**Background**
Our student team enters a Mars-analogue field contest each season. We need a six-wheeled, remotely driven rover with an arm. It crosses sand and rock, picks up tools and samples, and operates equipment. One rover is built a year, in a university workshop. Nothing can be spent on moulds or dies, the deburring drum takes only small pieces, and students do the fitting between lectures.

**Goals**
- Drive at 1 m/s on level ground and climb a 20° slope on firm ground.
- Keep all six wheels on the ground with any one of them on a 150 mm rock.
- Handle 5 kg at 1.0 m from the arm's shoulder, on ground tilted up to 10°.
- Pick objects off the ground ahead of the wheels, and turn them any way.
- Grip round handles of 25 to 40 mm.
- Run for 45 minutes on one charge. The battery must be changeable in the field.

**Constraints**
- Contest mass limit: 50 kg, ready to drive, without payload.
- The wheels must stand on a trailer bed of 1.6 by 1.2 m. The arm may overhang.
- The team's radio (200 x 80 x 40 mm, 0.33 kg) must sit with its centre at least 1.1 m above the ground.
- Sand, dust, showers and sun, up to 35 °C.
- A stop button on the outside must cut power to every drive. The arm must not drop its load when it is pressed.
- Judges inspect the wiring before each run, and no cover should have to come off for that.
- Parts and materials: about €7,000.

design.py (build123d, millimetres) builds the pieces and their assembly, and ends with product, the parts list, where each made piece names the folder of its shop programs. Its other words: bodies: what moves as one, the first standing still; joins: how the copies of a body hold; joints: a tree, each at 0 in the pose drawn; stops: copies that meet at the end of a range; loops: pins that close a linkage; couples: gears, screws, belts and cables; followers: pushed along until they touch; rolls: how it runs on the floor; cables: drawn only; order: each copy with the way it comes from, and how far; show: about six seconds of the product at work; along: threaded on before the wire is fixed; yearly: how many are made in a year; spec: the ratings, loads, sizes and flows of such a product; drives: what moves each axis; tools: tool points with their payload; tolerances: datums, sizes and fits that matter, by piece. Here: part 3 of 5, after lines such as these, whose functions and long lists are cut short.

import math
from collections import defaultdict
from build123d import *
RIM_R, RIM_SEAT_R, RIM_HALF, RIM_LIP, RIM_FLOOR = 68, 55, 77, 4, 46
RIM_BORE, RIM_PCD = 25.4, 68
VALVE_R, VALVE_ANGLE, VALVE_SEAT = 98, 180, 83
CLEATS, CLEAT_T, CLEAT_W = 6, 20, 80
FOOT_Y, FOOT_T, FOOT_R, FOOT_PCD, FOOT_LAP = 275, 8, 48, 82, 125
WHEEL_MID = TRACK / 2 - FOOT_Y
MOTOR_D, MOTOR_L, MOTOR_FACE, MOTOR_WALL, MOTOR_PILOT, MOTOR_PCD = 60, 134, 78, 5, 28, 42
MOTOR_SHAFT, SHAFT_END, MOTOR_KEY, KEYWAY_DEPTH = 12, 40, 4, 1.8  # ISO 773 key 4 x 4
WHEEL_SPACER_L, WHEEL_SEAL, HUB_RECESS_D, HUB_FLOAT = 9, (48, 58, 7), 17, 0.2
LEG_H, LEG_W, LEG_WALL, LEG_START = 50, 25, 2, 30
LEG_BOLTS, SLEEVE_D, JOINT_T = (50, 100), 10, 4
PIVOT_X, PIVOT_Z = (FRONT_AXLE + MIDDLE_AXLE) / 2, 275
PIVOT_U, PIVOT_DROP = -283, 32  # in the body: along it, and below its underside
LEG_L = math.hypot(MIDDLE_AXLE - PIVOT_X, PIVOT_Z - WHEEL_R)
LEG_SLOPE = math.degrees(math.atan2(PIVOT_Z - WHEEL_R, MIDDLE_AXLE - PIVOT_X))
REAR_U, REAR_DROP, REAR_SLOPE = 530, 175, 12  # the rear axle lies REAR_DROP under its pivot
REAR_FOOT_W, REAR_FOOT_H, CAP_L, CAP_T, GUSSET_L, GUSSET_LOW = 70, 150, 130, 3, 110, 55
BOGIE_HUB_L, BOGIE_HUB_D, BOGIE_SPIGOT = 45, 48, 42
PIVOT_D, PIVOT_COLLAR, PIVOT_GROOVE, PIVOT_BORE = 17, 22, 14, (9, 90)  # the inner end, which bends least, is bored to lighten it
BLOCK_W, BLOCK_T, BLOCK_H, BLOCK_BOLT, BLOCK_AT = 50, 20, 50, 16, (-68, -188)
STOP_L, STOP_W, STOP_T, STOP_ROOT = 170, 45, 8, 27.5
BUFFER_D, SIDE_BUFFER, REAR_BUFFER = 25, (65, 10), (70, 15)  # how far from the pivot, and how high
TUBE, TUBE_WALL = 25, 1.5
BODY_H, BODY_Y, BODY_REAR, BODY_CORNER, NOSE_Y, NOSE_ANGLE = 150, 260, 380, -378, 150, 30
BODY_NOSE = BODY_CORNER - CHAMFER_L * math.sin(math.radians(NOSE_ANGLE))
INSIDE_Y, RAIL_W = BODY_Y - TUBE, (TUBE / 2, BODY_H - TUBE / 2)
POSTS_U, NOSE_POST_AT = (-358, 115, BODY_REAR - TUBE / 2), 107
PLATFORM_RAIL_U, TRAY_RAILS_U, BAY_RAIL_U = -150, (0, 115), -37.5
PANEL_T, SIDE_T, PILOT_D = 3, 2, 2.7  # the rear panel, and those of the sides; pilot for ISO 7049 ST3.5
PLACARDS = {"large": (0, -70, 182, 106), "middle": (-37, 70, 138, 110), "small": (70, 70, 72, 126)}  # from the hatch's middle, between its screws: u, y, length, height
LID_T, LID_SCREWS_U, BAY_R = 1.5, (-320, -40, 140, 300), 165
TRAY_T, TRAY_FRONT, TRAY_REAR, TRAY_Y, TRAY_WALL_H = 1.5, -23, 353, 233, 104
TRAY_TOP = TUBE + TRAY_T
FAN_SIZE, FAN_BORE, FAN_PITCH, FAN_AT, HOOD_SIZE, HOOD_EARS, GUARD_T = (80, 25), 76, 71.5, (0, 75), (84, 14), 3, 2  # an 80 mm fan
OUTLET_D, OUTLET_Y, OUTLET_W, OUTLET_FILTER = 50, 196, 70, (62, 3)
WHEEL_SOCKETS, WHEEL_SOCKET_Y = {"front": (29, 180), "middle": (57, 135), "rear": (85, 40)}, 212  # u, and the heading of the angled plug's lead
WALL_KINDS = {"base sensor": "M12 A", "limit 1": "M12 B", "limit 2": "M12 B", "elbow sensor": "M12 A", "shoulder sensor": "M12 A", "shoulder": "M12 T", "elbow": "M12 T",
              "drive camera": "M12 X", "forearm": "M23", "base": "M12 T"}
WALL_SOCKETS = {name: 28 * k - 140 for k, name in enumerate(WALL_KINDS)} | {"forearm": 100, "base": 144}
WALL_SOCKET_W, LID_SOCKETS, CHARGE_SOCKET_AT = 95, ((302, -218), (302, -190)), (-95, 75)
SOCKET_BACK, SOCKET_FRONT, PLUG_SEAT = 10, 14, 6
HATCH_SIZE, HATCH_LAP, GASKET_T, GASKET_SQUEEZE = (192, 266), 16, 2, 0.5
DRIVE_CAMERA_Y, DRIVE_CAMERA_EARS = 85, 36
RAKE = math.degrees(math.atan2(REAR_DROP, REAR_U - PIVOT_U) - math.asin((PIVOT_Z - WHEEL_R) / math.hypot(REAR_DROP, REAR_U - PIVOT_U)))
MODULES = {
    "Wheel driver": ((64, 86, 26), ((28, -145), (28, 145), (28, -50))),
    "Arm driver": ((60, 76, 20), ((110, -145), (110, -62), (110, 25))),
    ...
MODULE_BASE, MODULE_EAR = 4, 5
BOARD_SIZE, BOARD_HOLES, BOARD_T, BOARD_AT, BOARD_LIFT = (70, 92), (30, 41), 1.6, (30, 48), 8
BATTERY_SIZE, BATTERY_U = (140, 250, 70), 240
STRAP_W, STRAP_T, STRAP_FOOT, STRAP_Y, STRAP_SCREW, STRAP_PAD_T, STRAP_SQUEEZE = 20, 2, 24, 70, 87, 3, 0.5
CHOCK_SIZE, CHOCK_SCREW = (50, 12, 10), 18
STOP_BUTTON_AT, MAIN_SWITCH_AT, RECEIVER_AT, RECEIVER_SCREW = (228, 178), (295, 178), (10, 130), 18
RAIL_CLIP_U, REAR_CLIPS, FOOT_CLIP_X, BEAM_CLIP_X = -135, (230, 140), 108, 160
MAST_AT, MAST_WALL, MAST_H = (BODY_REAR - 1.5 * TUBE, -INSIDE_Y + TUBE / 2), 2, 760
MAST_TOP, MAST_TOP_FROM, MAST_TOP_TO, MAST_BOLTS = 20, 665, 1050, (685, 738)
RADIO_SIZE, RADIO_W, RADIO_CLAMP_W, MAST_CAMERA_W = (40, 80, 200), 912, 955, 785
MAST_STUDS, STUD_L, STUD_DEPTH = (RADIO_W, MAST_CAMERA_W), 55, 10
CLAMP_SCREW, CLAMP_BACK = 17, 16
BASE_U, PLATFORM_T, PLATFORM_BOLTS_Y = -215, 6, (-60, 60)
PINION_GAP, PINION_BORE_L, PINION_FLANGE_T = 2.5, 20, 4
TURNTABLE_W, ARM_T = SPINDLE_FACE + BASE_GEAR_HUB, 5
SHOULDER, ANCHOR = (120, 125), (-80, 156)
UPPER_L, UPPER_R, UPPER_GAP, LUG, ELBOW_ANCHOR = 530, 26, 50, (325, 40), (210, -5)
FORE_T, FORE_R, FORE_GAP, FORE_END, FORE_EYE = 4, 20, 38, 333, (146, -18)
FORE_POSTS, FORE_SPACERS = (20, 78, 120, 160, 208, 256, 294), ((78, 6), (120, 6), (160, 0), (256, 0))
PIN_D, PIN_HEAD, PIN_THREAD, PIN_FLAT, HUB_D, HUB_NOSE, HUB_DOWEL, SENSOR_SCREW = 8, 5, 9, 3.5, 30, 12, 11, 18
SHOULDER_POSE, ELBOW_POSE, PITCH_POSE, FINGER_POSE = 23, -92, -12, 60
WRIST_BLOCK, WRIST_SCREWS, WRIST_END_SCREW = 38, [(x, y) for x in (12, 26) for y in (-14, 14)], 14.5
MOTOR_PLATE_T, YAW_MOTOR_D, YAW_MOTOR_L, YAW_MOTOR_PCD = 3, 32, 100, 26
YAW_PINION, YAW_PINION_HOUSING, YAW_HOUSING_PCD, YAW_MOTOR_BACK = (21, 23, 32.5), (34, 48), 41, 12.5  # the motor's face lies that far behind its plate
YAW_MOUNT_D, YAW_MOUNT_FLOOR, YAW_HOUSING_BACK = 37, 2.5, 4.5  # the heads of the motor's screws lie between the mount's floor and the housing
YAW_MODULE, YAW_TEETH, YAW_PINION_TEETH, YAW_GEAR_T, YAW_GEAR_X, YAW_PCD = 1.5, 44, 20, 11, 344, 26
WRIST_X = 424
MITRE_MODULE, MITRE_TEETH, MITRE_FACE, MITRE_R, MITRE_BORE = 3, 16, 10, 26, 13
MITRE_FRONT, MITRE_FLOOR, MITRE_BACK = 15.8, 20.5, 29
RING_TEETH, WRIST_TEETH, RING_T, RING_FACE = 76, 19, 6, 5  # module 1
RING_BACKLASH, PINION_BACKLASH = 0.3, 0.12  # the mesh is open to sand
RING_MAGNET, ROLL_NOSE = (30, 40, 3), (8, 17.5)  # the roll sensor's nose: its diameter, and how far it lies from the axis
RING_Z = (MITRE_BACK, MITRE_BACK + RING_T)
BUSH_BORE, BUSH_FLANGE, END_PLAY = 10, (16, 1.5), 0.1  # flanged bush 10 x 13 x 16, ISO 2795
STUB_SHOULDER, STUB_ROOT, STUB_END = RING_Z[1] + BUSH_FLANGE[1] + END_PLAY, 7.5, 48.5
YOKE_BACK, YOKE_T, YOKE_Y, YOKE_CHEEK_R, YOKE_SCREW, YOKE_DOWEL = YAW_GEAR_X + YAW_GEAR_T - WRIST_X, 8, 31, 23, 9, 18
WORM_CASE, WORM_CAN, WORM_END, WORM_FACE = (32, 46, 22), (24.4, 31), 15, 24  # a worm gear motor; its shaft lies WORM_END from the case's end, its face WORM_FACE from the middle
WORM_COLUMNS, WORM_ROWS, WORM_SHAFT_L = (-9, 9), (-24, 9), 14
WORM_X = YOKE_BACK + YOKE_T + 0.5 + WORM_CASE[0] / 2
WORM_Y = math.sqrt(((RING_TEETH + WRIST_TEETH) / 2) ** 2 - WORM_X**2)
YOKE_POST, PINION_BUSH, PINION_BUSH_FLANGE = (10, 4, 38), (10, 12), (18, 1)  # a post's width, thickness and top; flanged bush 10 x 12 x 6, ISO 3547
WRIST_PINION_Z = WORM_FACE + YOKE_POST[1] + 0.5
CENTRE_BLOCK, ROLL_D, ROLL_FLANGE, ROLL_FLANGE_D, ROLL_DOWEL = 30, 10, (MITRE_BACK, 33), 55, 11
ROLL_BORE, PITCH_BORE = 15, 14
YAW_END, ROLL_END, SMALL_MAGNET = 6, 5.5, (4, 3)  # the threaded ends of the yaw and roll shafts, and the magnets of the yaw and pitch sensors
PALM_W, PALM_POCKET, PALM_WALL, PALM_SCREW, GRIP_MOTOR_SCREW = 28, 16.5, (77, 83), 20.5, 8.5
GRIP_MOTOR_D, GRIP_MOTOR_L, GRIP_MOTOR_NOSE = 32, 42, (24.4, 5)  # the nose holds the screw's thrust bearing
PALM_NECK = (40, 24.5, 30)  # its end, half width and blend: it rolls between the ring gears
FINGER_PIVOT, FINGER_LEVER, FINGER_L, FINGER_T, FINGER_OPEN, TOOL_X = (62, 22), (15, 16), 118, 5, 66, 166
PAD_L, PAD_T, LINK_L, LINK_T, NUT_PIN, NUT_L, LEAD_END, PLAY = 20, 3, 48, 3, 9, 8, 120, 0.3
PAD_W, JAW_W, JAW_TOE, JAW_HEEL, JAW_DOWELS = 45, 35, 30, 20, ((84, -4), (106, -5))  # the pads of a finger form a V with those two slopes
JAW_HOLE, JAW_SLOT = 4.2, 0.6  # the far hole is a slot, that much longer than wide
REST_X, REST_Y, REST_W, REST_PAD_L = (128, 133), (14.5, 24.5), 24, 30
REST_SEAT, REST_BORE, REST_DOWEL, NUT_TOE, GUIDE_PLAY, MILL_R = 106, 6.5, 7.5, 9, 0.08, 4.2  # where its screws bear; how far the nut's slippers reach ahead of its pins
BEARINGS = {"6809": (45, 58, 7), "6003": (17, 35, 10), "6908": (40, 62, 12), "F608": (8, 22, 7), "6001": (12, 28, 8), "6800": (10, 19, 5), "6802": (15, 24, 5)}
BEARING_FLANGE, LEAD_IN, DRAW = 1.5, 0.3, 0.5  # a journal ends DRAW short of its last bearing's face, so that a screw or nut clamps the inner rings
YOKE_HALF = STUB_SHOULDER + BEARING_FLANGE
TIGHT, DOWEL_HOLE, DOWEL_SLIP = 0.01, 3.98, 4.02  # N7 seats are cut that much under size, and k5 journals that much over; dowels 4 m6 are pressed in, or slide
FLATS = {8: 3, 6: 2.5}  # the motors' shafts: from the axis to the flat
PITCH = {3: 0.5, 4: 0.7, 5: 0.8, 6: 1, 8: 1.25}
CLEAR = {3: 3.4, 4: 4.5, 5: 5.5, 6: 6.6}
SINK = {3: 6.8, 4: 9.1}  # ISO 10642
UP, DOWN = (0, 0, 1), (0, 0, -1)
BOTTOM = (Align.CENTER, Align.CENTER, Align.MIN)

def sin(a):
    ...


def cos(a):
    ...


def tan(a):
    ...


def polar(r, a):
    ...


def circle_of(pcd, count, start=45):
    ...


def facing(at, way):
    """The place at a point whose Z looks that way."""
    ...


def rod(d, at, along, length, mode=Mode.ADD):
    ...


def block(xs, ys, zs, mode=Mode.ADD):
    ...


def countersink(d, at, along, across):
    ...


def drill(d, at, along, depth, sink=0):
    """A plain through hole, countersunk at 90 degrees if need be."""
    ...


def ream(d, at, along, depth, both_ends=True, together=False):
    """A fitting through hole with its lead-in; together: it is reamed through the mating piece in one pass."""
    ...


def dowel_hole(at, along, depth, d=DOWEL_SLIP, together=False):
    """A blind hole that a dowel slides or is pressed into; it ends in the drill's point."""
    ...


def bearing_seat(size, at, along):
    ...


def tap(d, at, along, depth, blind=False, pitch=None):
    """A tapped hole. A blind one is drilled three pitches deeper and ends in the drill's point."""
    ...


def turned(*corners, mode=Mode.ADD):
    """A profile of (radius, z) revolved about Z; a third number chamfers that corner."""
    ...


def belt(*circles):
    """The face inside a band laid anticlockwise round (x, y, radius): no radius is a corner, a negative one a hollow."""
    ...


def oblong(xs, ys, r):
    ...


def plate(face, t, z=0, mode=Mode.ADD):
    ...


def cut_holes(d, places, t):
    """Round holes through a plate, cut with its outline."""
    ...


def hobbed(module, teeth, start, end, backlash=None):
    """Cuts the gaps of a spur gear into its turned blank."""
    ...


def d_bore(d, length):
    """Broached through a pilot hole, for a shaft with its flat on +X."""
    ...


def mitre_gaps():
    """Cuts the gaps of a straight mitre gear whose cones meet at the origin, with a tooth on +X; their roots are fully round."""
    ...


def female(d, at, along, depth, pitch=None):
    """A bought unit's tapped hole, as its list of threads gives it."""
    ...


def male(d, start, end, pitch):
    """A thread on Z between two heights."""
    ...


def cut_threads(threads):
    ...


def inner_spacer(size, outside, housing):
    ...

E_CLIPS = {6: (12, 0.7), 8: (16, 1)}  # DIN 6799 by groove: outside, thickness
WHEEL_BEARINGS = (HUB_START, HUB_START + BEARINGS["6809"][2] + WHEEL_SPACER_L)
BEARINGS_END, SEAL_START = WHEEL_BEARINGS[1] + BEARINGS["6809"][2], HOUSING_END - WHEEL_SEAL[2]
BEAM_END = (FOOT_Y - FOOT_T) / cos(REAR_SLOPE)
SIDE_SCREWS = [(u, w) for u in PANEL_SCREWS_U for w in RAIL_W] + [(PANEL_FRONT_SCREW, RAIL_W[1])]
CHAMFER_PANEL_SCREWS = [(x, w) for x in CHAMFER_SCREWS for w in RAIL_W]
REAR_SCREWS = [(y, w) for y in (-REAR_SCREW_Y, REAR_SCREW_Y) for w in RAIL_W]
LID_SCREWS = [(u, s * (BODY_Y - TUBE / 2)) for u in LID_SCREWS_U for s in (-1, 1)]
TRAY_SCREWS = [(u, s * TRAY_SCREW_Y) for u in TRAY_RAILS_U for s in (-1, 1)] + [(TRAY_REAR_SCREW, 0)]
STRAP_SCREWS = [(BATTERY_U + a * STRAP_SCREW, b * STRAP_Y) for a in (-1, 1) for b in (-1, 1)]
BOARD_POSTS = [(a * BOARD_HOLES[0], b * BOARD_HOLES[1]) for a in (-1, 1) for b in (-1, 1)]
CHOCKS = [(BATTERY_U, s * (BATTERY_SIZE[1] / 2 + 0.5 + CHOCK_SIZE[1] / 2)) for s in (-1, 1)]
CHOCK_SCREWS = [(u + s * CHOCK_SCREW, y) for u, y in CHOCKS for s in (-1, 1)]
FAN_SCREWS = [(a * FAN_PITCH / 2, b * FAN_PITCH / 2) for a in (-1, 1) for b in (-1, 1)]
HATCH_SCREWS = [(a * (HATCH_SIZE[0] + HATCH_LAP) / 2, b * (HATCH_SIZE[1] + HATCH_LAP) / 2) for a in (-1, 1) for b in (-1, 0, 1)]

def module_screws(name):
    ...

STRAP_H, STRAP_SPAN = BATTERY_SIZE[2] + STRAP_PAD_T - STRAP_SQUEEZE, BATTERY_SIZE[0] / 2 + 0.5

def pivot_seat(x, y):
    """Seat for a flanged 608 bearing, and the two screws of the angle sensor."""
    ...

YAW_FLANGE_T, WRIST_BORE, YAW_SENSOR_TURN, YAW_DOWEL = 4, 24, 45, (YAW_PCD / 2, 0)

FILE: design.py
def make_yaw_motor_mount():
    """A cup on the motor's face and pilot. Its flange's screws lie outside the pinion's teeth, so the motor goes on and comes off with the pinion in place"""
    (bore, flange), r, pilot, under = (d / 2 for d in YAW_PINION_HOUSING), YAW_MOUNT_D / 2, BEARINGS["6800"][1] / 2, YAW_MOTOR_BACK - PINION_FLANGE_T
    with BuildPart() as p:
        turned((pilot, 0, LEAD_IN), (r, 0, 0.5), (r, under), (flange, under, 0.3), (flange, YAW_MOTOR_BACK, 0.3), (bore, YAW_MOTOR_BACK, 0.5),
               (bore, YAW_MOUNT_FLOOR), (pilot, YAW_MOUNT_FLOOR))
        for x, y in circle_of(YAW_MOTOR_PCD, 4):
            drill(CLEAR[3], (x, y, 0), UP, YAW_MOUNT_FLOOR)
        for x, y in circle_of(YAW_HOUSING_PCD, 4):
            tap(3, (x, y, YAW_MOTOR_BACK), DOWN, PINION_FLANGE_T)
    return p.part


def threaded_end(d, face, length, journal):
    """The corners of a shaft's end below a bearing's face: a thread d x 1 for the nut, and its relief."""
    relief = d / 2 - 0.7
    return [(d / 2, face - length, 0.6), (d / 2, face + DRAW - 1.5), (relief, face + DRAW - 1.5), (relief, face + DRAW), (journal, face + DRAW, 0.4)]


def make_yaw_shaft():
    """From the rear end of the wrist block."""
    r, face = BEARINGS["6001"][0] / 2, YAW_GEAR_X - FORE_END + WRIST_BLOCK
    seat, end, pocket, floor = r + TIGHT / 2, face + YAW_GEAR_T + 4, SMALL_MAGNET[0] / 2 + 0.025, SMALL_MAGNET[1] - YAW_END
    with BuildPart() as p:
        turned((0, floor), (pocket, floor), (pocket, -YAW_END), *threaded_end(10, 0, YAW_END, seat), (seat, WRIST_BLOCK), (8, WRIST_BLOCK), (8, face - YAW_FLANGE_T),
               (18, face - YAW_FLANGE_T, 0.5), (18, face, 0.5), (r - 0.02, face), (r - 0.02, end, 0.5), (0, end))
        for x, y in circle_of(YAW_PCD, 4):
            drill(CLEAR[4], (x, y, face), DOWN, YAW_FLANGE_T)
        ream(DOWEL_SLIP, (*YAW_DOWEL, face), DOWN, YAW_FLANGE_T, both_ends=False)
    return p.part


def make_yaw_spacer():
    return inner_spacer("6001", 16, WRIST_BLOCK)


def make_yaw_gear():
    tip, bore = YAW_MODULE * (YAW_TEETH / 2 + 1), BEARINGS["6001"][0] / 2
    with BuildPart() as p:
        turned((bore, 0, 0.5), (tip, 0), (tip, YAW_GEAR_T), (bore, YAW_GEAR_T, 0.5))
        hobbed(YAW_MODULE, YAW_TEETH, 0, YAW_GEAR_T)
        for x, y in circle_of(YAW_PCD, 4):
            drill(CLEAR[4], (x, y, YAW_GEAR_T), DOWN, YAW_GEAR_T)
        ream(DOWEL_HOLE, (*YAW_DOWEL, YAW_GEAR_T), DOWN, YAW_GEAR_T)
        for x, y in circle_of(48, 8, 0):
            drill(10, (x, y, YAW_GEAR_T), DOWN, YAW_GEAR_T)  # to lighten it
    return p.part


# ---------------------------------------------------------------- differential
WORM_HOLES = [(x, y) for x in WORM_COLUMNS for y in WORM_ROWS]
WRIST_MOTOR_THREADS = [female(3, (x, y, 0), DOWN, 8) for x, y in WORM_HOLES]


def make_yoke():
    """Z runs from the yaw gear toward the hand and Y along the pitch axis; four posts carry the two motors"""
    wide, t, top = YOKE_POST
    with BuildPart() as p:
        plate(oblong((-YOKE_Y, YOKE_Y), (-YOKE_HALF, YOKE_HALF), YOKE_Y - YOKE_CHEEK_R), YOKE_T)
        for row in WORM_ROWS:
            for s in (-1, 1):
                block((WORM_Y + row - wide / 2, WORM_Y + row + wide / 2), (s * WORM_FACE, s * (WORM_FACE + t)), (YOKE_T, top))
        ream(BEARINGS["6001"][0], (0, 0, 0), UP, YOKE_T)
        for x, y in circle_of(YAW_PCD, 4):
            tap(4, (x, y, 0), UP, YOKE_T)
        ream(DOWEL_SLIP, (*YAW_DOWEL, 0), UP, YOKE_T, both_ends=False)
        for s in (-1, 1):
            for k in (-1, 1):
                tap(4, (k * YOKE_SCREW, s * YOKE_HALF, YOKE_T / 2), (0, -s, 0), 9, blind=True)
                dowel_hole((k * YOKE_DOWEL, s * YOKE_HALF, YOKE_T / 2), (0, -s, 0), 8, together=True)
            for column, row in WORM_HOLES:
                drill(CLEAR[3], (WORM_Y + row, s * (WORM_FACE + t), WORM_X - YOKE_BACK + column), (0, -s, 0), t, sink=SINK[3])
    return p.part


def make_yoke_cheek():
    """Carries a bearing of the pitch axis and a pinion's bush; two dowels locate it on the yoke, with which it is reamed"""
    t, r, root = ARM_T, YOKE_CHEEK_R, YOKE_BACK + YOKE_T / 2
    with BuildPart() as p:
        plate(belt((YOKE_BACK + 1, r - 2, 2), (YOKE_BACK + 1, 2 - r, 2), (0, 0, r), (WORM_X, WORM_Y, 11)), t)
        pivot_seat(0, 0)
        ream(PINION_BUSH[1], (WORM_X, WORM_Y, t), DOWN, t)
        drill(ROLL_NOSE[0] + 0.2, (-ROLL_NOSE[1], 0, t), DOWN, t)
        for s in (-1, 1):
            drill(CLEAR[4], (root, s * YOKE_SCREW, t), DOWN, t)
            ream(DOWEL_HOLE, (root, s * YOKE_DOWEL, t), DOWN, t, together=True)
    return p.part


def make_wrist_motor():
    """Its worm locks itself, so the wrist keeps its load with the power cut"""
    (wide, length, high), (can, can_l) = WORM_CASE, WORM_CAN
    with BuildPart() as p:
        plate(oblong((-wide / 2, wide / 2), (WORM_END - length, WORM_END), 3), high, -high)
        rod(can, (0, WORM_END - length, -high / 2), (0, -1, 0), can_l)
        chamfer(p.edges().group_by(Axis.Y)[0], 1)
        rod(6.1, (0, 0, 0), DOWN, 12, Mode.SUBTRACT)
        cut_threads(WRIST_MOTOR_THREADS)
    return p.part


def make_wrist_pinion():
    """Driven by the flat of its bore. It lies between the end of the shaft's flat and the flange of the bush that its journal runs in"""
    tip, pilot, journal = WRIST_TEETH / 2 + 1, FLATS[6], PINION_BUSH[0] / 2 - 0.02
    face, end = YOKE_HALF - PINION_BUSH_FLANGE[1] - END_PLAY - WRIST_PINION_Z, YOKE_HALF + ARM_T - WRIST_PINION_Z
    with BuildPart() as p:
        turned((pilot, 0, 3 - pilot + LEAD_IN), (tip, 0), (tip, face), (journal, face), (journal, end, 0.4), (pilot, end))
        d_bore(6, end)
        hobbed(1, WRIST_TEETH, 0, face, PINION_BACKLASH)
    return p.part


def make_pinion_bush():
    """From the cheek's inner face."""
    (bore, r), flange, t = (d / 2 for d in PINION_BUSH), PINION_BUSH_FLANGE[0] / 2, PINION_BUSH_FLANGE[1]
    with BuildPart() as p:
        turned((bore, -t, 0.3), (flange, -t), (flange, 0), (r + 0.015, 0), (r + 0.015, ARM_T, 0.3), (bore, ARM_T))
    return p.part

def make_side_gear():
    """The mitre gear of both sides and of the hand. Two dowels carry a ring gear or the roll shaft on its back, with which it is reamed and kept as a pair"""
    r, bore = MITRE_MODULE * MITRE_TEETH / 2, MITRE_BORE / 2
    tip, toe = (r + MITRE_MODULE * cos(45)) / (r - MITRE_MODULE * sin(45)), 2 * r - MITRE_FACE / cos(45)  # the tip cone's slope; where the toe's cone meets the axis
    with BuildPart() as p:
        turned((bore, MITRE_FLOOR, LEAD_IN), (toe - MITRE_FLOOR, MITRE_FLOOR), (toe - MITRE_FRONT, MITRE_FRONT), (tip * MITRE_FRONT, MITRE_FRONT), (MITRE_R, MITRE_R / tip),
               (MITRE_R, MITRE_BACK), (bore, MITRE_BACK))
        mitre_gaps()
        countersink(MITRE_BORE, (0, 0, MITRE_BACK), DOWN, MITRE_BORE + 2 * LEAD_IN)
        for s in (-1, 1):
            ream(DOWEL_HOLE, (0, s * ROLL_DOWEL, MITRE_BACK), DOWN, MITRE_BACK - MITRE_FLOOR, both_ends=False, together=True)
    return p.part


def make_side_gear_bush():
    bore, r, flange, end = BUSH_BORE / 2, MITRE_BORE / 2 + 0.015, BUSH_FLANGE[0] / 2, RING_Z[1] + BUSH_FLANGE[1]
    with BuildPart() as p:
        turned((bore, MITRE_FLOOR, 0.3), (r, MITRE_FLOOR, 0.3), (r, RING_Z[1]), (flange, RING_Z[1]), (flange, end), (bore, end, 0.3))
    return p.part


def make_ring_gear():
    """Its spigot centres the roll sensor's ring magnet"""
    tip, bore, spigot = RING_TEETH / 2 + 1, MITRE_BORE / 2, RING_MAGNET[0] / 2 - 0.05
    with BuildPart() as p:
        turned((bore, 0, 0.3), (tip, 0), (tip, RING_FACE), (spigot, RING_FACE), (spigot, RING_T, 0.3), (bore, RING_T, 0.3))
        hobbed(1, RING_TEETH, 0, RING_FACE, RING_BACKLASH)
        for x, y in circle_of(54, 10, 0):
            drill(13, (x, y, RING_FACE), DOWN, RING_FACE)
        for s in (-1, 1):
            ream(DOWEL_HOLE, (0, s * ROLL_DOWEL, RING_T), DOWN, RING_T, together=True)
    return p.part


def make_stub_axle():
    """Pressed into the centre block, so that the two make one axle between the cheeks' bearings; grooved for an E-clip, and pocketed for a magnet"""
    root, face, collar, journal, seat = PITCH_BORE / 2 + 0.02, CENTRE_BLOCK / 2, MITRE_FLOOR - END_PLAY, BUSH_BORE / 2 - 0.02, BEARINGS["F608"][0] / 2 - 0.005
    near, pocket, floor = STUB_SHOULDER + BEARINGS["F608"][2], SMALL_MAGNET[0] / 2 + 0.025, STUB_END - SMALL_MAGNET[1]
    far = near + E_CLIPS[6][1] + 0.1
    with BuildPart() as p:
        turned((0, STUB_ROOT), (root, STUB_ROOT, 0.4), (root, face), (8, face), (8, collar, 0.3), (journal, collar), (journal, STUB_SHOULDER, 0.2), (seat, STUB_SHOULDER),
               (seat, near), (3, near), (3, far), (seat, far), (seat, STUB_END, 0.4), (pocket, STUB_END), (pocket, floor), (0, floor))
    return p.part


def make_centre_block():
    """Z is the roll axis and Y the pitch axis"""
    half = CENTRE_BLOCK / 2
    with BuildPart() as p:
        plate(oblong((-half, half), (-half, half), 2), CENTRE_BLOCK, -half)
        rod(ROLL_BORE, (0, 0, -half), UP, CENTRE_BLOCK, Mode.SUBTRACT)
        ream(PITCH_BORE, (0, half, 0), (0, -1, 0), CENTRE_BLOCK)
        for s in (-1, 1):
            bearing_seat("6800", (0, 0, s * half), (0, 0, -s))
    return p.part


def make_roll_spacer():
    return inner_spacer("6800", 12.6, CENTRE_BLOCK)


def make_roll_sensor():
    """Its nose passes the near cheek and reads the magnet on that ring gear. Roll is this angle less pitch, so no lead crosses the pitch axis"""
    nose, at = ROLL_NOSE
    with BuildPart() as p:
        plate(belt((0, -SENSOR_SCREW, 5), (0, 0, 14), (0, SENSOR_SCREW, 5), (0, 0, 14)), 3)
        plate(belt((0, 0, 14), (at, 0, nose / 2 + 2)), 9)
        chamfer(p.edges().group_by(Axis.Z)[-1], 1)
        rod(nose, (at, 0, 0), DOWN, ARM_T)
        rod(23, (0, 0, 0), UP, 7, Mode.SUBTRACT)
        cut_holes(CLEAR[3], [(0, -SENSOR_SCREW), (0, SENSOR_SCREW)], 3)
    return p.part


def make_roll_shaft():
    r, half, (back, face), flange = (ROLL_D + TIGHT) / 2, CENTRE_BLOCK / 2, ROLL_FLANGE, ROLL_FLANGE_D / 2
    pilot = MITRE_BORE / 2 - 0.02
    with BuildPart() as p:
        turned((0, -half - ROLL_END), *threaded_end(8, -half, ROLL_END, r), (r, half), (pilot, half, 0.3), (pilot, back),
               (flange, back, 0.3), (flange, face, 0.3), (0, face))
        for s in (-1, 1):
            drill(CLEAR[4], (s * PALM_SCREW, 0, back), UP, face - back, sink=SINK[4])
            ream(DOWEL_HOLE, (0, s * ROLL_DOWEL, face), DOWN, face - back, together=True)
    return p.part


# ---------------------------------------------------------------- gripper: X along the roll axis, the fingers swing about Z
GRIP_MOTOR_THREADS = [female(3, (0, s * GRIP_MOTOR_SCREW, 0), DOWN, 6) for s in (-1, 1)]
LEAD_THREAD = [male(6, 3.5, LEAD_END - PALM_WALL[0], PITCH[6])]
REST_SCREW = sum(REST_Y) / 2


def make_palm():
    """A yoke round the gripper's motor, with an ear for each finger."""
    back, (inside, front), (x, y), r, half = ROLL_FLANGE[1], PALM_WALL, FINGER_PIVOT, MILL_R, PALM_W / 2
    end, neck, blend = PALM_NECK
    with BuildPart() as p:
        plate(belt((back, -neck), (end, -neck - blend, -blend), (x, -y, 7), (front - 3, 3 - REST_Y[1], 3),
                   (front - 3, REST_Y[1] - 3, 3), (x, y, 7), (end, neck + blend, -blend), (back, neck),
                   (back, PALM_POCKET), (inside - r, PALM_POCKET - r, -r), (inside - r, r - PALM_POCKET, -r), (back, -PALM_POCKET)), PALM_W, -half)
        drill(7.1, (front, 0, 0), (-1, 0, 0), front - inside)
        for s in (-1, 1):
            ream(4.03, (x, s * y, half), DOWN, PALM_W)
            tap(4, (back, s * PALM_SCREW, 0), (1, 0, 0), 10, blind=True)
            drill(CLEAR[3], (front, 0, s * GRIP_MOTOR_SCREW), (-1, 0, 0), front - inside, sink=SINK[3])
            tap(3, (front, s * REST_SCREW, 0), (-1, 0, 0), 8, blind=True)
            dowel_hole((front, s * REST_SCREW, -s * REST_DOWEL), (-1, 0, 0), 7)
    return p.part


def make_palm_rest():
    """Its legs guide the nut, and take its side load and tilt to the palm, so the lead screw only pushes. A handle taken deep bears on its pad"""
    foot, (under, top), (inside, outside), r = PALM_WALL[1], REST_X, REST_Y, MILL_R
    with BuildPart() as p:
        plate(belt((foot, -outside), (top - 2, 2 - outside, 2), (top - 2, outside - 2, 2), (foot, outside), (foot + 1, inside + 1, 1),
                   (under - r, inside - r, -r), (under - r, r - inside, -r), (foot + 1, -inside - 1, 1)), REST_W, -REST_W / 2)
        for s in (-1, 1):
            rod(REST_BORE, (REST_SEAT, s * REST_SCREW, 0), (1, 0, 0), top - REST_SEAT, Mode.SUBTRACT)
            drill(CLEAR[3], (foot, s * REST_SCREW, 0), (1, 0, 0), REST_SEAT - foot)
            dowel_hole((foot, s * REST_SCREW, -s * REST_DOWEL), (1, 0, 0), 6, DOWEL_HOLE)
    return p.part


def make_rest_pad():
    with BuildPart() as p:
        Box(REST_PAD_L, REST_W, PAD_T, align=BOTTOM)
    return p.part


def make_grip_motor():
    r, (nose, long) = GRIP_MOTOR_D / 2, GRIP_MOTOR_NOSE
    with BuildPart() as p:
        turned((0, -GRIP_MOTOR_L), (r, -GRIP_MOTOR_L, 1), (r, -long, 0.5), (nose / 2, -long), (nose / 2, 0, 0.3), (3.5, 0), (3.5, 2.5), (2.05, 2.5), (2.05, -10), (0, -10))
        cut_threads(GRIP_MOTOR_THREADS)
    return p.part


def make_lead_screw():
    with BuildPart() as p:
        turned((0, -9.9), (2, -9.9), (2, 3.5), (3, 3.5), (3, LEAD_END - PALM_WALL[0], 0.5), (0, LEAD_END - PALM_WALL[0]))
    return p.part


def make_grip_nut():
    """A greased slipper on each side runs between the rest's legs. The thread has more play than they have, so it takes no side load"""
    half, back, side, r = PALM_W / 2, -NUT_L / 2, REST_Y[0] - GUIDE_PLAY / 2, MILL_R
    with BuildPart() as p:
        plate(belt((back + 1, 1 - side, 1), (NUT_TOE - 1, 1 - side, 1), (r - back, -6, -r), (r - back, 6, -r), (NUT_TOE - 1, side - 1, 1), (back + 1, side - 1, 1)), PALM_W, -half)
        tap(6, (back, 0, 0), (1, 0, 0), NUT_L)
        for s in (-1, 1):
            ream(DOWEL_HOLE, (0, s * NUT_PIN, half), DOWN, PALM_W)
    return p.part


def make_finger_link():
    with BuildPart() as p:
        plate(belt((0, 0, 4.5), (LINK_L, 0, 4.5)), LINK_T)
        for x in (0, LINK_L):
            ream(4.03, (x, 0, LINK_T), DOWN, LINK_T)
    return p.part


def make_finger_spacer():
    """Keeps a finger's plate off the palm, so that the link between them runs free"""
    length = LINK_T + 2 * PLAY - 0.2
    with BuildPart() as p:
        turned((2.05, 0), (3.25, 0, 0.2), (3.25, length, 0.2), (2.05, length))
    return p.part


# The seat of a finger's pads, from the heel to the toe; shut, the two toes' pads meet at their tips
TOE_SEAT = Vector(FINGER_L, -FINGER_PIVOT[1]) + Vector(polar(PAD_T, 90 - JAW_TOE))
VEE_SEAT = TOE_SEAT - Vector(polar(PAD_L + 2, -JAW_TOE))
HEEL_SEAT = VEE_SEAT - Vector(polar(PAD_L + 2, JAW_HEEL))
FINGER_TIP = [(v.X, v.Y) for v in (HEEL_SEAT, VEE_SEAT, TOE_SEAT)] + [(FINGER_L - 1, -13, 4), (96, -8, 14)]


def make_finger_plate():
    """Drawn shut, with its pivot at the origin."""
    with BuildPart() as p:
        plate(belt((0, 0, 7), (48, -42, -38), *FINGER_TIP, (58, -8, 24), (*FINGER_LEVER, 6)), FINGER_T)
        for x, y in ((0, 0), FINGER_LEVER, *JAW_DOWELS):
            ream(DOWEL_HOLE, (x, y, FINGER_T), DOWN, FINGER_T)
    return p.part


def make_finger_jaw():
    """Fills the finger's tip between its two plates, and backs the pads."""
    with BuildPart() as p:
        plate(belt(*FINGER_TIP, (*JAW_DOWELS[0], 6)), JAW_W)
        near, (x, y) = JAW_DOWELS
        cut_holes(JAW_HOLE, [near], JAW_W)
        plate(belt((x - JAW_SLOT / 2, y, JAW_HOLE / 2), (x + JAW_SLOT / 2, y, JAW_HOLE / 2)), JAW_W, mode=Mode.SUBTRACT)
    return p.part


def make_finger_pad():
    with BuildPart() as p:
        block((0, PAD_L), (-PAD_W / 2, PAD_W / 2), (0, PAD_T))
    return p.part


# ---------------------------------------------------------------- where each copy sits, what joins it, and the way it goes in
PLACES, BODIES, PLACE_OF, BODY_OF = defaultdict(list), defaultdict(list), {}, {}
JOINS, JOINTS, STOPS, LOOPS, COUPLES, FOLLOWERS, DRIVES, ROLLING = [], [], [], [], [], [], [], []
BACK, FLIP = (-1, 0, 0), Rot(180, 0, 0)


def axes(origin, x, y):
    return Plane(origin=origin, x_dir=x, z_dir=Vector(x).cross(Vector(y))).location


def spot(place, x=0, y=0, z=0):
    return [round(v, 3) for v in (place * Pos(x, y, z)).position]


def way(place, v=UP):
    return [round(c, 6) for c in ((place * Pos(*v)).position - place.position).normalized()]


def put(piece, body, place):
    PLACES[piece].append(place)
    name = f"{piece}-{len(PLACES[piece])}"
    BODIES[body].append(name)
    PLACE_OF[name], BODY_OF[name] = place, body
    return name


def join(how, first, *others):
    JOINS.extend([first, other, how] for other in others)


def fit(copies, side=UP, travel=40, seen_in=None):
    """A step of the order: the copies come from that side, in the first one's coordinates unless others are given."""
    copies = [copies] if isinstance(copies, str) else list(copies)
    return {"put": copies, "from": way(seen_in or PLACE_OF[copies[0]], side), "travel": travel}


def start(*copies):
    return {"put": list(copies)}


def unit(name, steps, seen_in, side=UP, travel=60):
    """Built aside, then put in as one."""
    return [{"group": name, "steps": steps}, {"put": ["@" + name], "from": way(seen_in, side), "travel": travel}]


def screws(piece, body, frame, points, z, under=False):
    """Screws at those points of a frame, their heads bearing at z; gives their step. Those in tapped metal get medium threadlocker."""
    copies = [put(piece, body, frame * Pos(x, y, z) * (FLIP if under else Pos())) for x, y in points]
    return fit(copies, travel=float(piece.rpartition("x")[2]) + 4 if "screw" in piece else 16)


def bearing(size, place, housing, turns_with, side=UP):
    """Pressed into its housing; gives the step."""
    rings = [put(f"Bearing {size} outer ring", BODY_OF[housing], place), put(f"Bearing {size} inner ring", turns_with, place)]
    join("press", rings[0], housing)
    return fit(rings, side, 20)


def bearing_pair(size, place, length, housing, turns_with, spacer_name):
    """One at each end of a housing that long, with a spacer between their inner rings; gives the three steps."""
    width = BEARINGS[size][2]
    return [bearing(size, place, housing, turns_with, DOWN), fit(put(spacer_name, turns_with, place * Pos(0, 0, width)), UP, length),
            bearing(size, place * Pos(0, 0, length - width), housing, turns_with)]


def hinge(name, on, moves, place, turn=None, axis=UP, kind="hinge", **more):
    JOINTS.append({"name": name, "type": kind, "on": on, "moves": moves, "at": spot(place), "axis": way(place, axis),
                   **({"range": [round(v, 1) for v in turn]} if turn else {}), **more})


def drive(joint, by, rated, peak, speed, **more):
    DRIVES.append({"joint": joint, "by": list(by), "rated": rated, "peak": peak, "speed": speed, **more})


def in_mesh(gear_angle, toward, teeth, pinion_teeth):
    """The angle of a pinion that lies in that direction from its gear."""
    return toward + 180 - (180 - (toward - gear_angle) * teeth) / pinion_teeth


BODY = Pos(PIVOT_X, 0, PIVOT_Z) * Rot(0, -RAKE, 0) * Pos(-PIVOT_U, 0, PIVOT_DROP)
LEG_Y = FOOT_Y + LEG_W / 2
PIVOTS = {"left": BODY * axes((PIVOT_U, -LEG_Y, -PIVOT_DROP), (1, 0, 0), UP), "right": BODY * axes((PIVOT_U, LEG_Y, -PIVOT_DROP), BACK, UP),
          "rear": BODY * axes((REAR_U, 0, -PIVOT_DROP), (0, 1, 0), UP)}
STOP_HEIGHT = {"left": PIVOT_DROP, "right": PIVOT_DROP, "rear": PIVOT_DROP + TUBE}
BUFFER_OF = {"left": SIDE_BUFFER, "right": SIDE_BUFFER, "rear": REAR_BUFFER}
BUFFERS, AXLES, CLIPS = {}, {}, {}


def clip(name, holder, place):
    CLIPS[name] = place
    join("glue", copy := put("Cable clip", BODY_OF[holder], place), holder)
    return fit(copy, travel=10)


def chamfer_frame(s, w, inset):
    along, out = (-sin(NOSE_ANGLE), -s * cos(NOSE_ANGLE), 0), (-cos(NOSE_ANGLE), s * sin(NOSE_ANGLE), 0)
    return BODY * axes((BODY_CORNER, s * BODY_Y, w), along, out) * Pos(0, -inset, 0)


def across(u, w):
    return BODY * axes((u, 0, w), (0, 1, 0), BACK)


def lay_frame():
    """TIG welded from the lower rails up, with the seams dressed flush under lid and panels; then the three pivots."""
    low, high = RAIL_W
    steps = []

    def weld(piece, place, *to, side=UP):
        name = put(piece, "frame", place)
        join("weld", name, *to)
        steps.append(fit(name, side, 40, BODY) if steps else start(name))
        return name

    def side_rail(s, w):
        return BODY * axes((0, s * (BODY_Y - TUBE / 2), w), (1, 0, 0), (0, s, 0))

    def rear_rail(s, w):
        return BODY * axes((POSTS_U[2], 0, w), (0, s, 0), (1, 0, 0))

    beam = weld("Pivot beam", across(PIVOT_U, low))
    lower = {s: weld("Lower side rail", side_rail(s, low), beam) for s in (-1, 1)}
    weld("Platform rail", across(PLATFORM_RAIL_U, low), *lower.values())
    tray_rails = [weld("Tray rail", across(u, low), *lower.values()) for u in TRAY_RAILS_U]
    boom = weld("Tail boom", BODY * Pos(0, 0, low), tray_rails[1])
    rear = {s: weld("Lower rear rail", rear_rail(s, low), boom, lower[s]) for s in (-1, 1)}
    chamfers = {s: weld("Chamfer rail", chamfer_frame(s, low, TUBE / 2), lower[s]) for s in (-1, 1)}
    weld("Nose rail", across(BODY_NOSE + TUBE / 2, low), *chamfers.values())
    upper = {}
    for s in (-1, 1):
        posts = [weld("Post", BODY * axes((u, s * (BODY_Y - TUBE / 2), 0), UP, (0, s, 0)), lower[s]) for u in (*POSTS_U, BAY_RAIL_U)]
        nose_post = weld("Post", chamfer_frame(s, 0, TUBE / 2) * axes((NOSE_POST_AT, 0, 0), (0, 0, -s), (0, 1, 0)), chamfers[s])
        upper[s] = weld("Upper side rail", side_rail(s, high), *posts)
        weld("Chamfer rail", chamfer_frame(s, high, TUBE / 2), upper[s], nose_post)
    weld("Bay rail", across(BAY_RAIL_U, high), *upper.values())
    weld("Upper rear rail", rear_rail(-1, high), *upper.values())
    for name, s in (("left", -1), ("right", 1)):
        weld("Stop plate", PIVOTS[name] * axes((0, STOP_HEIGHT[name], -STOP_ROOT), BACK, UP), lower[s], side=(0, s, 0))
    weld("Rear stop plate", PIVOTS["rear"] * axes((0, STOP_HEIGHT["rear"], 0), BACK, UP), boom)
    for name, pivot in PIVOTS.items():
        piece, at = "Rear buffer" if name == "rear" else "Buffer", BUFFER_OF[name][0]
        BUFFERS[name] = [put(piece, "frame", pivot * facing((x, STOP_HEIGHT[name], 0), (0, 1, 0))) for x in (-at, at)]
        steps.append(fit(BUFFERS[name], DOWN, 15))
        # The shaft lines its blocks up on the bench; they are offered up with it, and shimmed where the tube is not flat.
        upward = pivot * axes((0, 0, 0), BACK, UP)
        lined = [start(put("Pivot shaft", "frame", pivot)), *[fit(put("Pillow block", "frame", pivot * Pos(0, 0, z - BLOCK_T / 2)), DOWN, 150) for z in BLOCK_AT]]
        lined.append(fit([put("Set screw M6x10", "frame", upward * Pos(0, z, -d / 2 - 10) * FLIP) for z, d in zip(BLOCK_AT, (PIVOT_D - 0.02, PIVOT_GROOVE))], travel=16))
        steps += unit(name + " pivot", lined, pivot, (0, -1, 0), 40)
        steps.append(screws("Button screw M6x16", "frame", upward, [(x, z) for x in (-BLOCK_BOLT, BLOCK_BOLT) for z in BLOCK_AT], PIVOT_DROP + LEG_WALL) | {"travel": 45})
    for s, side in ((-1, "left"), (1, "right")):
        for wheel, across_rail in (("front", -6), ("middle", 6)):
            steps.append(clip(f"{side} {wheel} rail", lower[s], BODY * axes((RAIL_CLIP_U, s * (BODY_Y - TUBE / 2 + across_rail), 0), BACK, (0, 1, 0))))
        steps.append(clip(f"{side} side rail", lower[s], BODY * Pos(REAR_CLIPS[0], s * (BODY_Y - TUBE / 2), 0) * FLIP))
        steps.append(clip(f"{side} rear rail", rear[s], BODY * Pos(POSTS_U[2], s * REAR_CLIPS[1], 0) * FLIP))
    return steps


def lay_wheel(name, bogie, axle, sixths):
    """One drive and its wheel, on the foot whose outer face is at axle."""
    AXLES[name], body = axle, name + " wheel"
    out = way(axle)
    turning = Plane(origin=axle.position, x_dir=DOWN, z_dir=(0, round(out[1]), 0)).location * Rot(0, 0, 60 * sixths)
    housing = put("Motor housing", bogie, axle)
    motor = put("Wheel motor", bogie, axle * Pos(0, 0, MOTOR_FACE)), put("Wheel motor shaft", body, turning * Pos(0, 0, MOTOR_FACE))
    steps = [start(housing), fit(motor, DOWN, 150), screws("Button screw M5x14", bogie, axle, circle_of(MOTOR_PCD, 4, 0), MOTOR_FACE + MOTOR_WALL) | {"travel": 50}]
    inboard, outboard = (bearing("6809", axle * Pos(0, 0, z), housing, body) | {"travel": 40} for z in WHEEL_BEARINGS)
    steps += [inboard, fit(put("Wheel spacer", bogie, axle * Pos(0, 0, WHEEL_BEARINGS[1] - WHEEL_SPACER_L))), outboard]
    steps.append(fit(ring := put("Snap ring", bogie, axle * Pos(0, 0, BEARINGS_END)), travel=15))
    join("snap", ring, housing)
    seal, hub = put("Shaft seal", bogie, axle * Pos(0, 0, SEAL_START)), put("Wheel hub", body, turning)
    join("press", seal, housing)
    join("press", hub, inboard["put"][1], outboard["put"][1])
    end = MOTOR_FACE + SHAFT_END
    steps += [fit(seal, travel=25), fit(hub), screws("Heavy washer M5", body, turning, [(0, 0)], end),
              screws("Button screw M5x14", body, turning, [(0, 0)], end + 2) | {"travel": 30}]
    steps = unit(name + " drive", steps, axle, UP, 70) + [screws("Button screw M5x16", bogie, axle, circle_of(FOOT_PCD, 4), -FOOT_T, under=True) | {"travel": 70}]
    middle = turning * Pos(0, 0, WHEEL_MID)
    tyre = put("Tyre", body, middle)
    valve = put("Valve", body, middle * Pos(*polar(VALVE_R, VALVE_ANGLE), VALVE_SEAT))
    wheel = [start(tyre, valve), *[fit(put("Rim half", body, middle * side), travel=100) for side in (Pos(), FLIP)]]
    cleats = [put("Cleat", body, middle * Rot(0, 0, k * 360 / CLEATS) * Rot(90, 0, 0) * Pos(0, 0, -CLEAT_T / 2)) for k in range(CLEATS)]
    join("glue", tyre, *cleats)
    join("press", valve, tyre)
    steps += unit(body, [*wheel, *[fit(cleat, (1, 0, 0), 20) for cleat in cleats]], axle, UP, 80)
    steps += [screws("Washer M5", body, middle, circle_of(RIM_PCD, 4), RIM_FLOOR) | {"travel": 40},
              screws("Cap screw M5x100", body, middle, circle_of(RIM_PCD, 4), RIM_FLOOR + 1)]
    hinge(body, bogie, body, Pos(middle.position), axis=(0, -1, 0))
    drive(body, motor, 7, 20, 384)
    ROLLING.append([body, tyre, *cleats])
    return steps


def stopped_slope(height, at, high):
    """How far a leg still slopes down when its top meets a buffer under a plate at that height."""
    b = height - high
    a = at - BUFFER_D / 2 if b < LEG_H / 2 else at + BUFFER_D / 2
    return math.degrees(math.asin(LEG_H / 2 / math.hypot(a, b)) - math.atan2(b, a))


def lay_bogie(name):
    rear, body = name == "rear", name + " bogie"
    tilt = {"left": -RAKE, "right": RAKE, "rear": 0}[name]
    frame, slope, plate_name = PIVOTS[name] * Rot(0, 0, tilt), REAR_SLOPE if rear else LEG_SLOPE, "Rear joint plate" if rear else "Joint plate"
    hub = put("Bogie hub", body, frame)
    steps = [start(hub), *bearing_pair("6003", frame * Pos(0, 0, -BOGIE_HUB_L / 2), BOGIE_HUB_L, hub, "frame", "Bogie spacer")]
    steps.append(fit(put(plate_name, body, frame * Pos(0, 0, -LEG_W / 2 - JOINT_T)), DOWN, 20))
    wheels = {"left": (("left front", 0), ("left middle", 1)), "right": (("right middle", 2), ("right front", 4)), "rear": (("left rear", 3), ("right rear", 5))}[name]
    legs, axles = [], []
    for s, (wheel, _) in zip((-1, 1), wheels):
        half = frame * Rot(0, 90 - 90 * s, 0)
        leg = put("Rear beam" if rear else "Leg", body, half * Rot(0, 0, -slope))
        if rear:
            axle = half * axes((FOOT_Y, -REAR_DROP, 0), (0, 1, 0), UP)
            foot, gusset = put("Rear foot", body, axle * Pos(0, 0, -FOOT_T)), put("Rear gusset", body, half * Pos(0, 0, -JOINT_T / 2))
            cap = put("Rear cap", body, PLACE_OF[leg] * axes((BEAM_END - (LEG_H / 2 + CAP_T) * tan(slope), LEG_H / 2, 0), (1, 0, 0), DOWN))
            join("weld", leg, foot, gusset, cap)
            join("weld", gusset, foot)
            welded = [start(leg), fit(foot), fit(gusset, (-1, -1, 0)), fit(cap, (-1, 0, 1))]
            welded.append(clip(wheel, leg, PLACE_OF[leg] * Pos(BEAM_CLIP_X, 0, -s * LEG_W / 2) * (FLIP if s > 0 else Pos())))
        else:
            axle = frame * Rot(0, 0, -slope if s > 0 else 180 + slope) * Pos(LEG_L, 0, -LEG_W / 2) * Rot(0, 0, 180)
            foot = put("Foot", body, axle * Pos(0, 0, -FOOT_T))
            join("weld", leg, foot)
            welded = [start(leg), fit(foot, DOWN), clip(wheel, foot, axle * Pos(FOOT_CLIP_X, 0, -FOOT_T) * Rot(0, 180, 0))]
        steps += unit(f"{name} leg {len(legs) + 1}", welded, half * Rot(0, 0, -slope), (1, 0, 0), 110)
        legs.append(leg)
        axles.append(axle)
    bolts = [polar(r, a) for r in LEG_BOLTS for a in (180 + slope, -slope)]
    steps += [screws("Crush sleeve", body, frame, bolts, -LEG_W / 2) | {"travel": 30}, fit(put(plate_name, body, frame * Pos(0, 0, LEG_W / 2)), travel=20)]
    steps += [screws("Button screw M6x45", body, frame, bolts, LEG_W / 2 + JOINT_T), screws("Lock nut M6", body, frame, bolts, -LEG_W / 2 - JOINT_T, under=True)]
    steps = unit(body, steps, frame, UP, 90)
    steps += [screws("Wide washer M8", "frame", frame, [(0, 0)], BOGIE_HUB_L / 2), screws("Button screw M8x16", "frame", frame, [(0, 0)], BOGIE_HUB_L / 2 + 2)]
    swing = slope - stopped_slope(STOP_HEIGHT[name], *BUFFER_OF[name])
    turn = [-round(swing + tilt, 1), round(swing - tilt, 1)]
    hinge(body, "frame", body, frame, turn, holds_by="load")
    STOPS.extend({"joint": body, "at": at, "between": [leg, buffer]} for at, leg, buffer in zip(turn, legs, BUFFERS[name]))
    for axle, (wheel, sixths) in zip(axles, wheels):
        steps += lay_wheel(wheel, body, axle, sixths)
    return steps


MAST = BODY * Pos(*MAST_AT, 0)
MAST_BOLT = MAST * axes((0, 0, 0), UP, (0, -1, 0))  # X up the mast, Z rearward
DECK, LID = BODY * Pos(0, 0, TRAY_TOP), BODY * Pos(0, 0, BODY_H)


def lay_socket(kind, place, sheet):
    """The socket from outside, and its nut from inside."""
    return [fit(put(f"Socket {kind}", "frame", place), travel=20), fit(put(f"Socket nut {kind.split()[0]}", "frame", place * Pos(0, 0, -sheet) * FLIP), travel=12)]


WALL_PLACES = {name: BODY * facing((TRAY_FRONT, y, WALL_SOCKET_W), BACK) for name, y in WALL_SOCKETS.items()}
LID_PLACES = [LID * Pos(*at, LID_T) for at in LID_SOCKETS]
FLOOR_PLACES = {(s, wheel): BODY * Pos(u, s * WHEEL_SOCKET_Y, TUBE) * Rot(0, 0, s * heading) * FLIP for s in (-1, 1) for wheel, (u, heading) in WHEEL_SOCKETS.items()}


def lay_electrics():
    """The tray is filled on the bench and lowered in; the mast's foot passes its corner."""
    tray = put("Tray", "frame", BODY * Pos(0, 0, TUBE))
    posts = screws("Standoff M3x8", "frame", BODY * Pos(*BOARD_AT, 0), BOARD_POSTS, TUBE) | {"from": way(BODY, DOWN)}
    ears = {name: [(u + dx, y + dy) for u, y in places for dx, dy in module_screws(name)] for name, (_, places) in MODULES.items()}
    nuts = [screws(f"Clinch nut M{d}", "frame", BODY, points, TUBE, under=True) for d, points in ((3, sum(ears.values(), CHOCK_SCREWS)), (4, STRAP_SCREWS))]
    join("press", tray, *[name for step in (posts, *nuts) for name in step["put"]])
    board = BODY * Pos(*BOARD_AT, TUBE + BOARD_LIFT)
    steps = [start(tray), posts, *nuts, fit(put("Controller board", "frame", board)), screws("Button screw M3x6", "frame", board, BOARD_POSTS, BOARD_T)]
    for place in FLOOR_PLACES.values():
        steps += lay_socket("M12 Y", place, TRAY_T)
    steps += [screws("Battery chock", "frame", DECK, CHOCKS, 0), screws("Button screw M3x14", "frame", DECK, CHOCK_SCREWS, CHOCK_SIZE[2])]
    for name, (_, places) in MODULES.items():
        steps.append(fit([put(name, "frame", DECK * Pos(u, y)) for u, y in places]))
        steps.append(screws("Button screw M3x8", "frame", DECK, ears[name], MODULE_BASE))
    steps = unit("electronics tray", steps, BODY, UP, 140) + [screws("Tapping screw 3.5x9.5", "frame", DECK, TRAY_SCREWS, 0)]
    for name, place in WALL_PLACES.items():
        steps += lay_socket(WALL_KINDS[name], place, TRAY_T)
    filters = [put("Outlet filter", "frame", BODY * facing((TRAY_FRONT, s * OUTLET_Y, OUTLET_W), BACK)) for s in (-1, 1)]
    join("glue", tray, *filters)
    return steps + [fit(filters, travel=10)]


def lay_plugs():
    """All are reached from outside, with the lid on; a bogie comes off once its two plugs are drawn."""
    places = [(WALL_KINDS[name], place) for name, place in WALL_PLACES.items()] + [("M12 X", place) for place in LID_PLACES]
    places += [("M12 Y", place) for place in FLOOR_PLACES.values()]
    return [fit(put(f"Plug {kind}", "frame", place * Pos(0, 0, PLUG_SEAT)), travel=10) for kind, place in places]


def lay_battery():
    """It goes in last, through the hatch, as it does whenever it is changed."""
    steps, hatch = [fit(put("Battery", "frame", DECK * Pos(BATTERY_U, 0)), travel=140)], LID * Pos(BATTERY_U, 0, LID_T)
    for k, y in enumerate((-STRAP_Y, STRAP_Y)):
        strap, pad = put("Battery strap", "frame", DECK * Pos(BATTERY_U, y)), put("Strap pad", "frame", DECK * Pos(BATTERY_U, y, STRAP_H - STRAP_PAD_T))
        join("glue", pad, strap)
        steps += unit(f"battery strap {k + 1}", [start(strap), fit(pad, DOWN, 80)], BODY, UP, 140)
    steps += [screws("Button screw M4x8", "frame", DECK, STRAP_SCREWS, STRAP_T) | {"travel": 140}, fit(gasket := put("Hatch gasket", "frame", hatch), travel=10)]
    join("glue", gasket, "Lid-1")
    shut = hatch * Pos(0, 0, GASKET_T - GASKET_SQUEEZE)
    cover = put("Hatch", "frame", shut)
    placards = [put(size.capitalize() + " placard", "frame", shut * Pos(u, y, LID_T)) for size, (u, y, _, _) in PLACARDS.items()]
    join("glue", cover, *placards)
    return steps + [*unit("hatch", [start(cover), fit(placards, travel=10)], shut, UP, 10), screws("Button screw M4x8", "frame", shut, HATCH_SCREWS, LID_T)]


def lay_mast_foot():
    bolts = [(w, 0) for w in RAIL_W]
    steps = [fit(put("Mast", "frame", MAST_BOLT), (1, 0, 0), 170)]
    steps += [screws("Crush sleeve", "frame", MAST_BOLT, bolts, z) | {"travel": 60} for z in (-TUBE / 2, TUBE / 2)]
    steps += [screws("Washer M6", "frame", MAST_BOLT, bolts, 1.5 * TUBE), screws("Cap screw M6x65", "frame", MAST_BOLT, bolts, 1.5 * TUBE + 1.6)]
    for bolt, side in zip(bolts, (DOWN, UP)):
        path = {"path": [[round(c * 16, 3) for c in way(BODY, BACK)], [round(c * 60, 3) for c in way(BODY, side)]]}
        steps += [screws(piece, "frame", MAST_BOLT, [bolt], z, under=True) | path for piece, z in (("Washer M6", -TUBE / 2), ("Lock nut M6", -TUBE / 2 - 1.6))]
    join("glue", bead := put("Bay sealant", "frame", BODY), "Tray-1")
    return steps + [start(bead) | {"in_place": "poured"}]

def lay_covers():
    steps = []
    for s in (-1, 1):
        face = BODY * axes((0, s * BODY_Y, 0), (1, 0, 0), UP) * Pos(0, 0, -SIDE_T * (s > 0))
        slant = chamfer_frame(s, 0, 0) * axes((0, 0, 0), (1, 0, 0), (0, 0, -s)) * Pos(0, 0, -SIDE_T * (s < 0))
        for piece, place, holes, outward in (("Side panel", face, SIDE_SCREWS, s < 0), ("Chamfer panel", slant, CHAMFER_PANEL_SCREWS, s > 0)):
            steps += [fit(put(piece, "frame", place), UP if outward else DOWN, 8),
                      screws("Tapping screw 3.5x9.5", "frame", place, holes, SIDE_T * outward, under=not outward)]
    rear = BODY * axes((BODY_REAR, 0, 0), (0, 1, 0), UP)
    charging = [start(put("Rear panel", "frame", rear)), screws("Charge socket", "frame", rear, [CHARGE_SOCKET_AT], PANEL_T) | {"travel": 30},
                screws("Switch nut", "frame", rear, [CHARGE_SOCKET_AT], 0, under=True) | {"travel": 30}]
    fan = rear * Pos(*FAN_AT)
    cooling = [fit(put("Fan hood", "frame", fan * Pos(0, 0, PANEL_T))), fit(put("Fan", "frame", fan * FLIP)), fit(put("Finger guard", "frame", fan * FLIP * Pos(0, 0, FAN_SIZE[1]))),
               screws("Button screw M4x40", "frame", fan, FAN_SCREWS, PANEL_T + HOOD_EARS), screws("Lock nut M4", "frame", fan, FAN_SCREWS, -FAN_SIZE[1] - GUARD_T, under=True)]
    steps += [*unit("rear panel", charging + cooling, rear, UP, 45), screws("Tapping screw 3.5x9.5", "frame", rear, REAR_SCREWS, PANEL_T)]
    camera = BODY * Pos(BODY_NOSE + TUBE / 2, DRIVE_CAMERA_Y, 0)
    steps += [fit(put("Drive camera", "frame", camera), DOWN),
              screws("Tapping screw 3.5x9.5", "frame", camera, [(0, s * DRIVE_CAMERA_EARS) for s in (-1, 1)], -3, under=True)]
    lid = put("Lid", "frame", LID)
    nuts = screws("Clinch nut M4", "frame", LID * Pos(BATTERY_U, 0), HATCH_SCREWS, 0, under=True)
    join("press", lid, *nuts["put"])
    on_lid = [start(lid), nuts, fit([put("Stop button", "frame", LID * Pos(*STOP_BUTTON_AT, LID_T)), put("Main switch", "frame", LID * Pos(*MAIN_SWITCH_AT, LID_T))], travel=50)]
    on_lid += [screws("Switch nut", "frame", LID, [STOP_BUTTON_AT, MAIN_SWITCH_AT], 0, under=True) | {"travel": 45},
               *[step for place in LID_PLACES for step in lay_socket("M12 X", place, LID_T)]]
    on_lid += [fit(put("Satellite receiver", "frame", LID * Pos(*RECEIVER_AT, LID_T))),
               screws("Button screw M3x6", "frame", LID * Pos(*RECEIVER_AT), [(0, s * RECEIVER_SCREW) for s in (-1, 1)], 0, under=True)]
    trims = [put("Edge trim", "frame", LID * Pos(BASE_U, 0, LID_T / 2) * side) for side in (Pos(), FLIP)]
    on_lid += [fit(trim, (-1, -2, 0), 15) for trim in trims]
    join("glue", lid, *trims)
    steps += unit("lid", on_lid, BODY, UP, 60) + [screws("Tapping screw 3.5x9.5", "frame", LID, LID_SCREWS, LID_T)]
    join("glue", bead := put("Mast bead", "frame", LID * Pos(*MAST_AT)), lid, "Mast-1")
    steps.append(start(bead) | {"in_place": "poured"})
    bolts = [(w, 0) for w in MAST_BOLTS]
    steps += [fit(put("Mast top", "frame", MAST_BOLT), (1, 0, 0), 110), screws("Cap screw M5x35", "frame", MAST_BOLT, bolts, -TUBE / 2, under=True),
              screws("Lock nut M5", "frame", MAST_BOLT, bolts, TUBE / 2)]
    studs = [(w, 0) for w in MAST_STUDS]
    steps += [fit(put(piece, "frame", MAST * Pos(0, 0, w)), BACK) for piece, w in zip(("Radio", "Mast camera"), MAST_STUDS)]
    steps += [screws("Threaded rod M5x55", "frame", MAST_BOLT, studs, STUD_L - STUD_DEPTH - MAST_TOP / 2) | {"travel": 35},
              screws("Lock nut M5", "frame", MAST_BOLT, studs, MAST_TOP / 2) | {"travel": 30}, fit(put("Pole clamp", "frame", MAST * Pos(0, 0, RADIO_CLAMP_W)), (1, 0, 0)),
              screws("Cap screw M5x35", "frame", MAST_BOLT, [(RADIO_CLAMP_W, s * CLAMP_SCREW) for s in (-1, 1)], CLAMP_BACK)]
    return steps


BASE = BODY * Pos(BASE_U, 0, 0)
TURRET = BASE * axes((0, 0, 0), BACK, UP)
UPPER = TURRET * Pos(*SHOULDER) * Rot(0, 0, SHOULDER_POSE)
FOREARM = UPPER * Pos(UPPER_L, 0) * Rot(0, 0, ELBOW_POSE)
WRIST = FOREARM * Pos(WRIST_X, 0)
HAND = WRIST * Rot(0, 0, PITCH_POSE)
ALONG = axes((0, 0, 0), (0, 1, 0), UP)  # turns a piece's Z along a link
ACTUATORS, SPLITTER_X = {}, (FORE_SPACERS[2][0] + FORE_SPACERS[3][0]) / 2


def lay_pinion(piece, size, rear, front, body, face, shaft_at):
    """Pressed into its bearings on the bench, with the anvil under the rear inner ring, which backs the front one through the spacer; gives the steps and the pinion."""
    housing, small = put(piece + " housing", body, face), put(piece, piece.lower(), shaft_at * Pos(0, 0, PINION_GAP))
    pair = bearing_pair(size, face * Pos(0, 0, rear), front - rear, housing, piece.lower(), piece + " spacer")
    join("press", small, *[step["put"][1] for step in pair[::2]])
    return unit(piece.lower() + " housing", [start(housing), *pair, fit(small, travel=35)], face, UP, 20), small
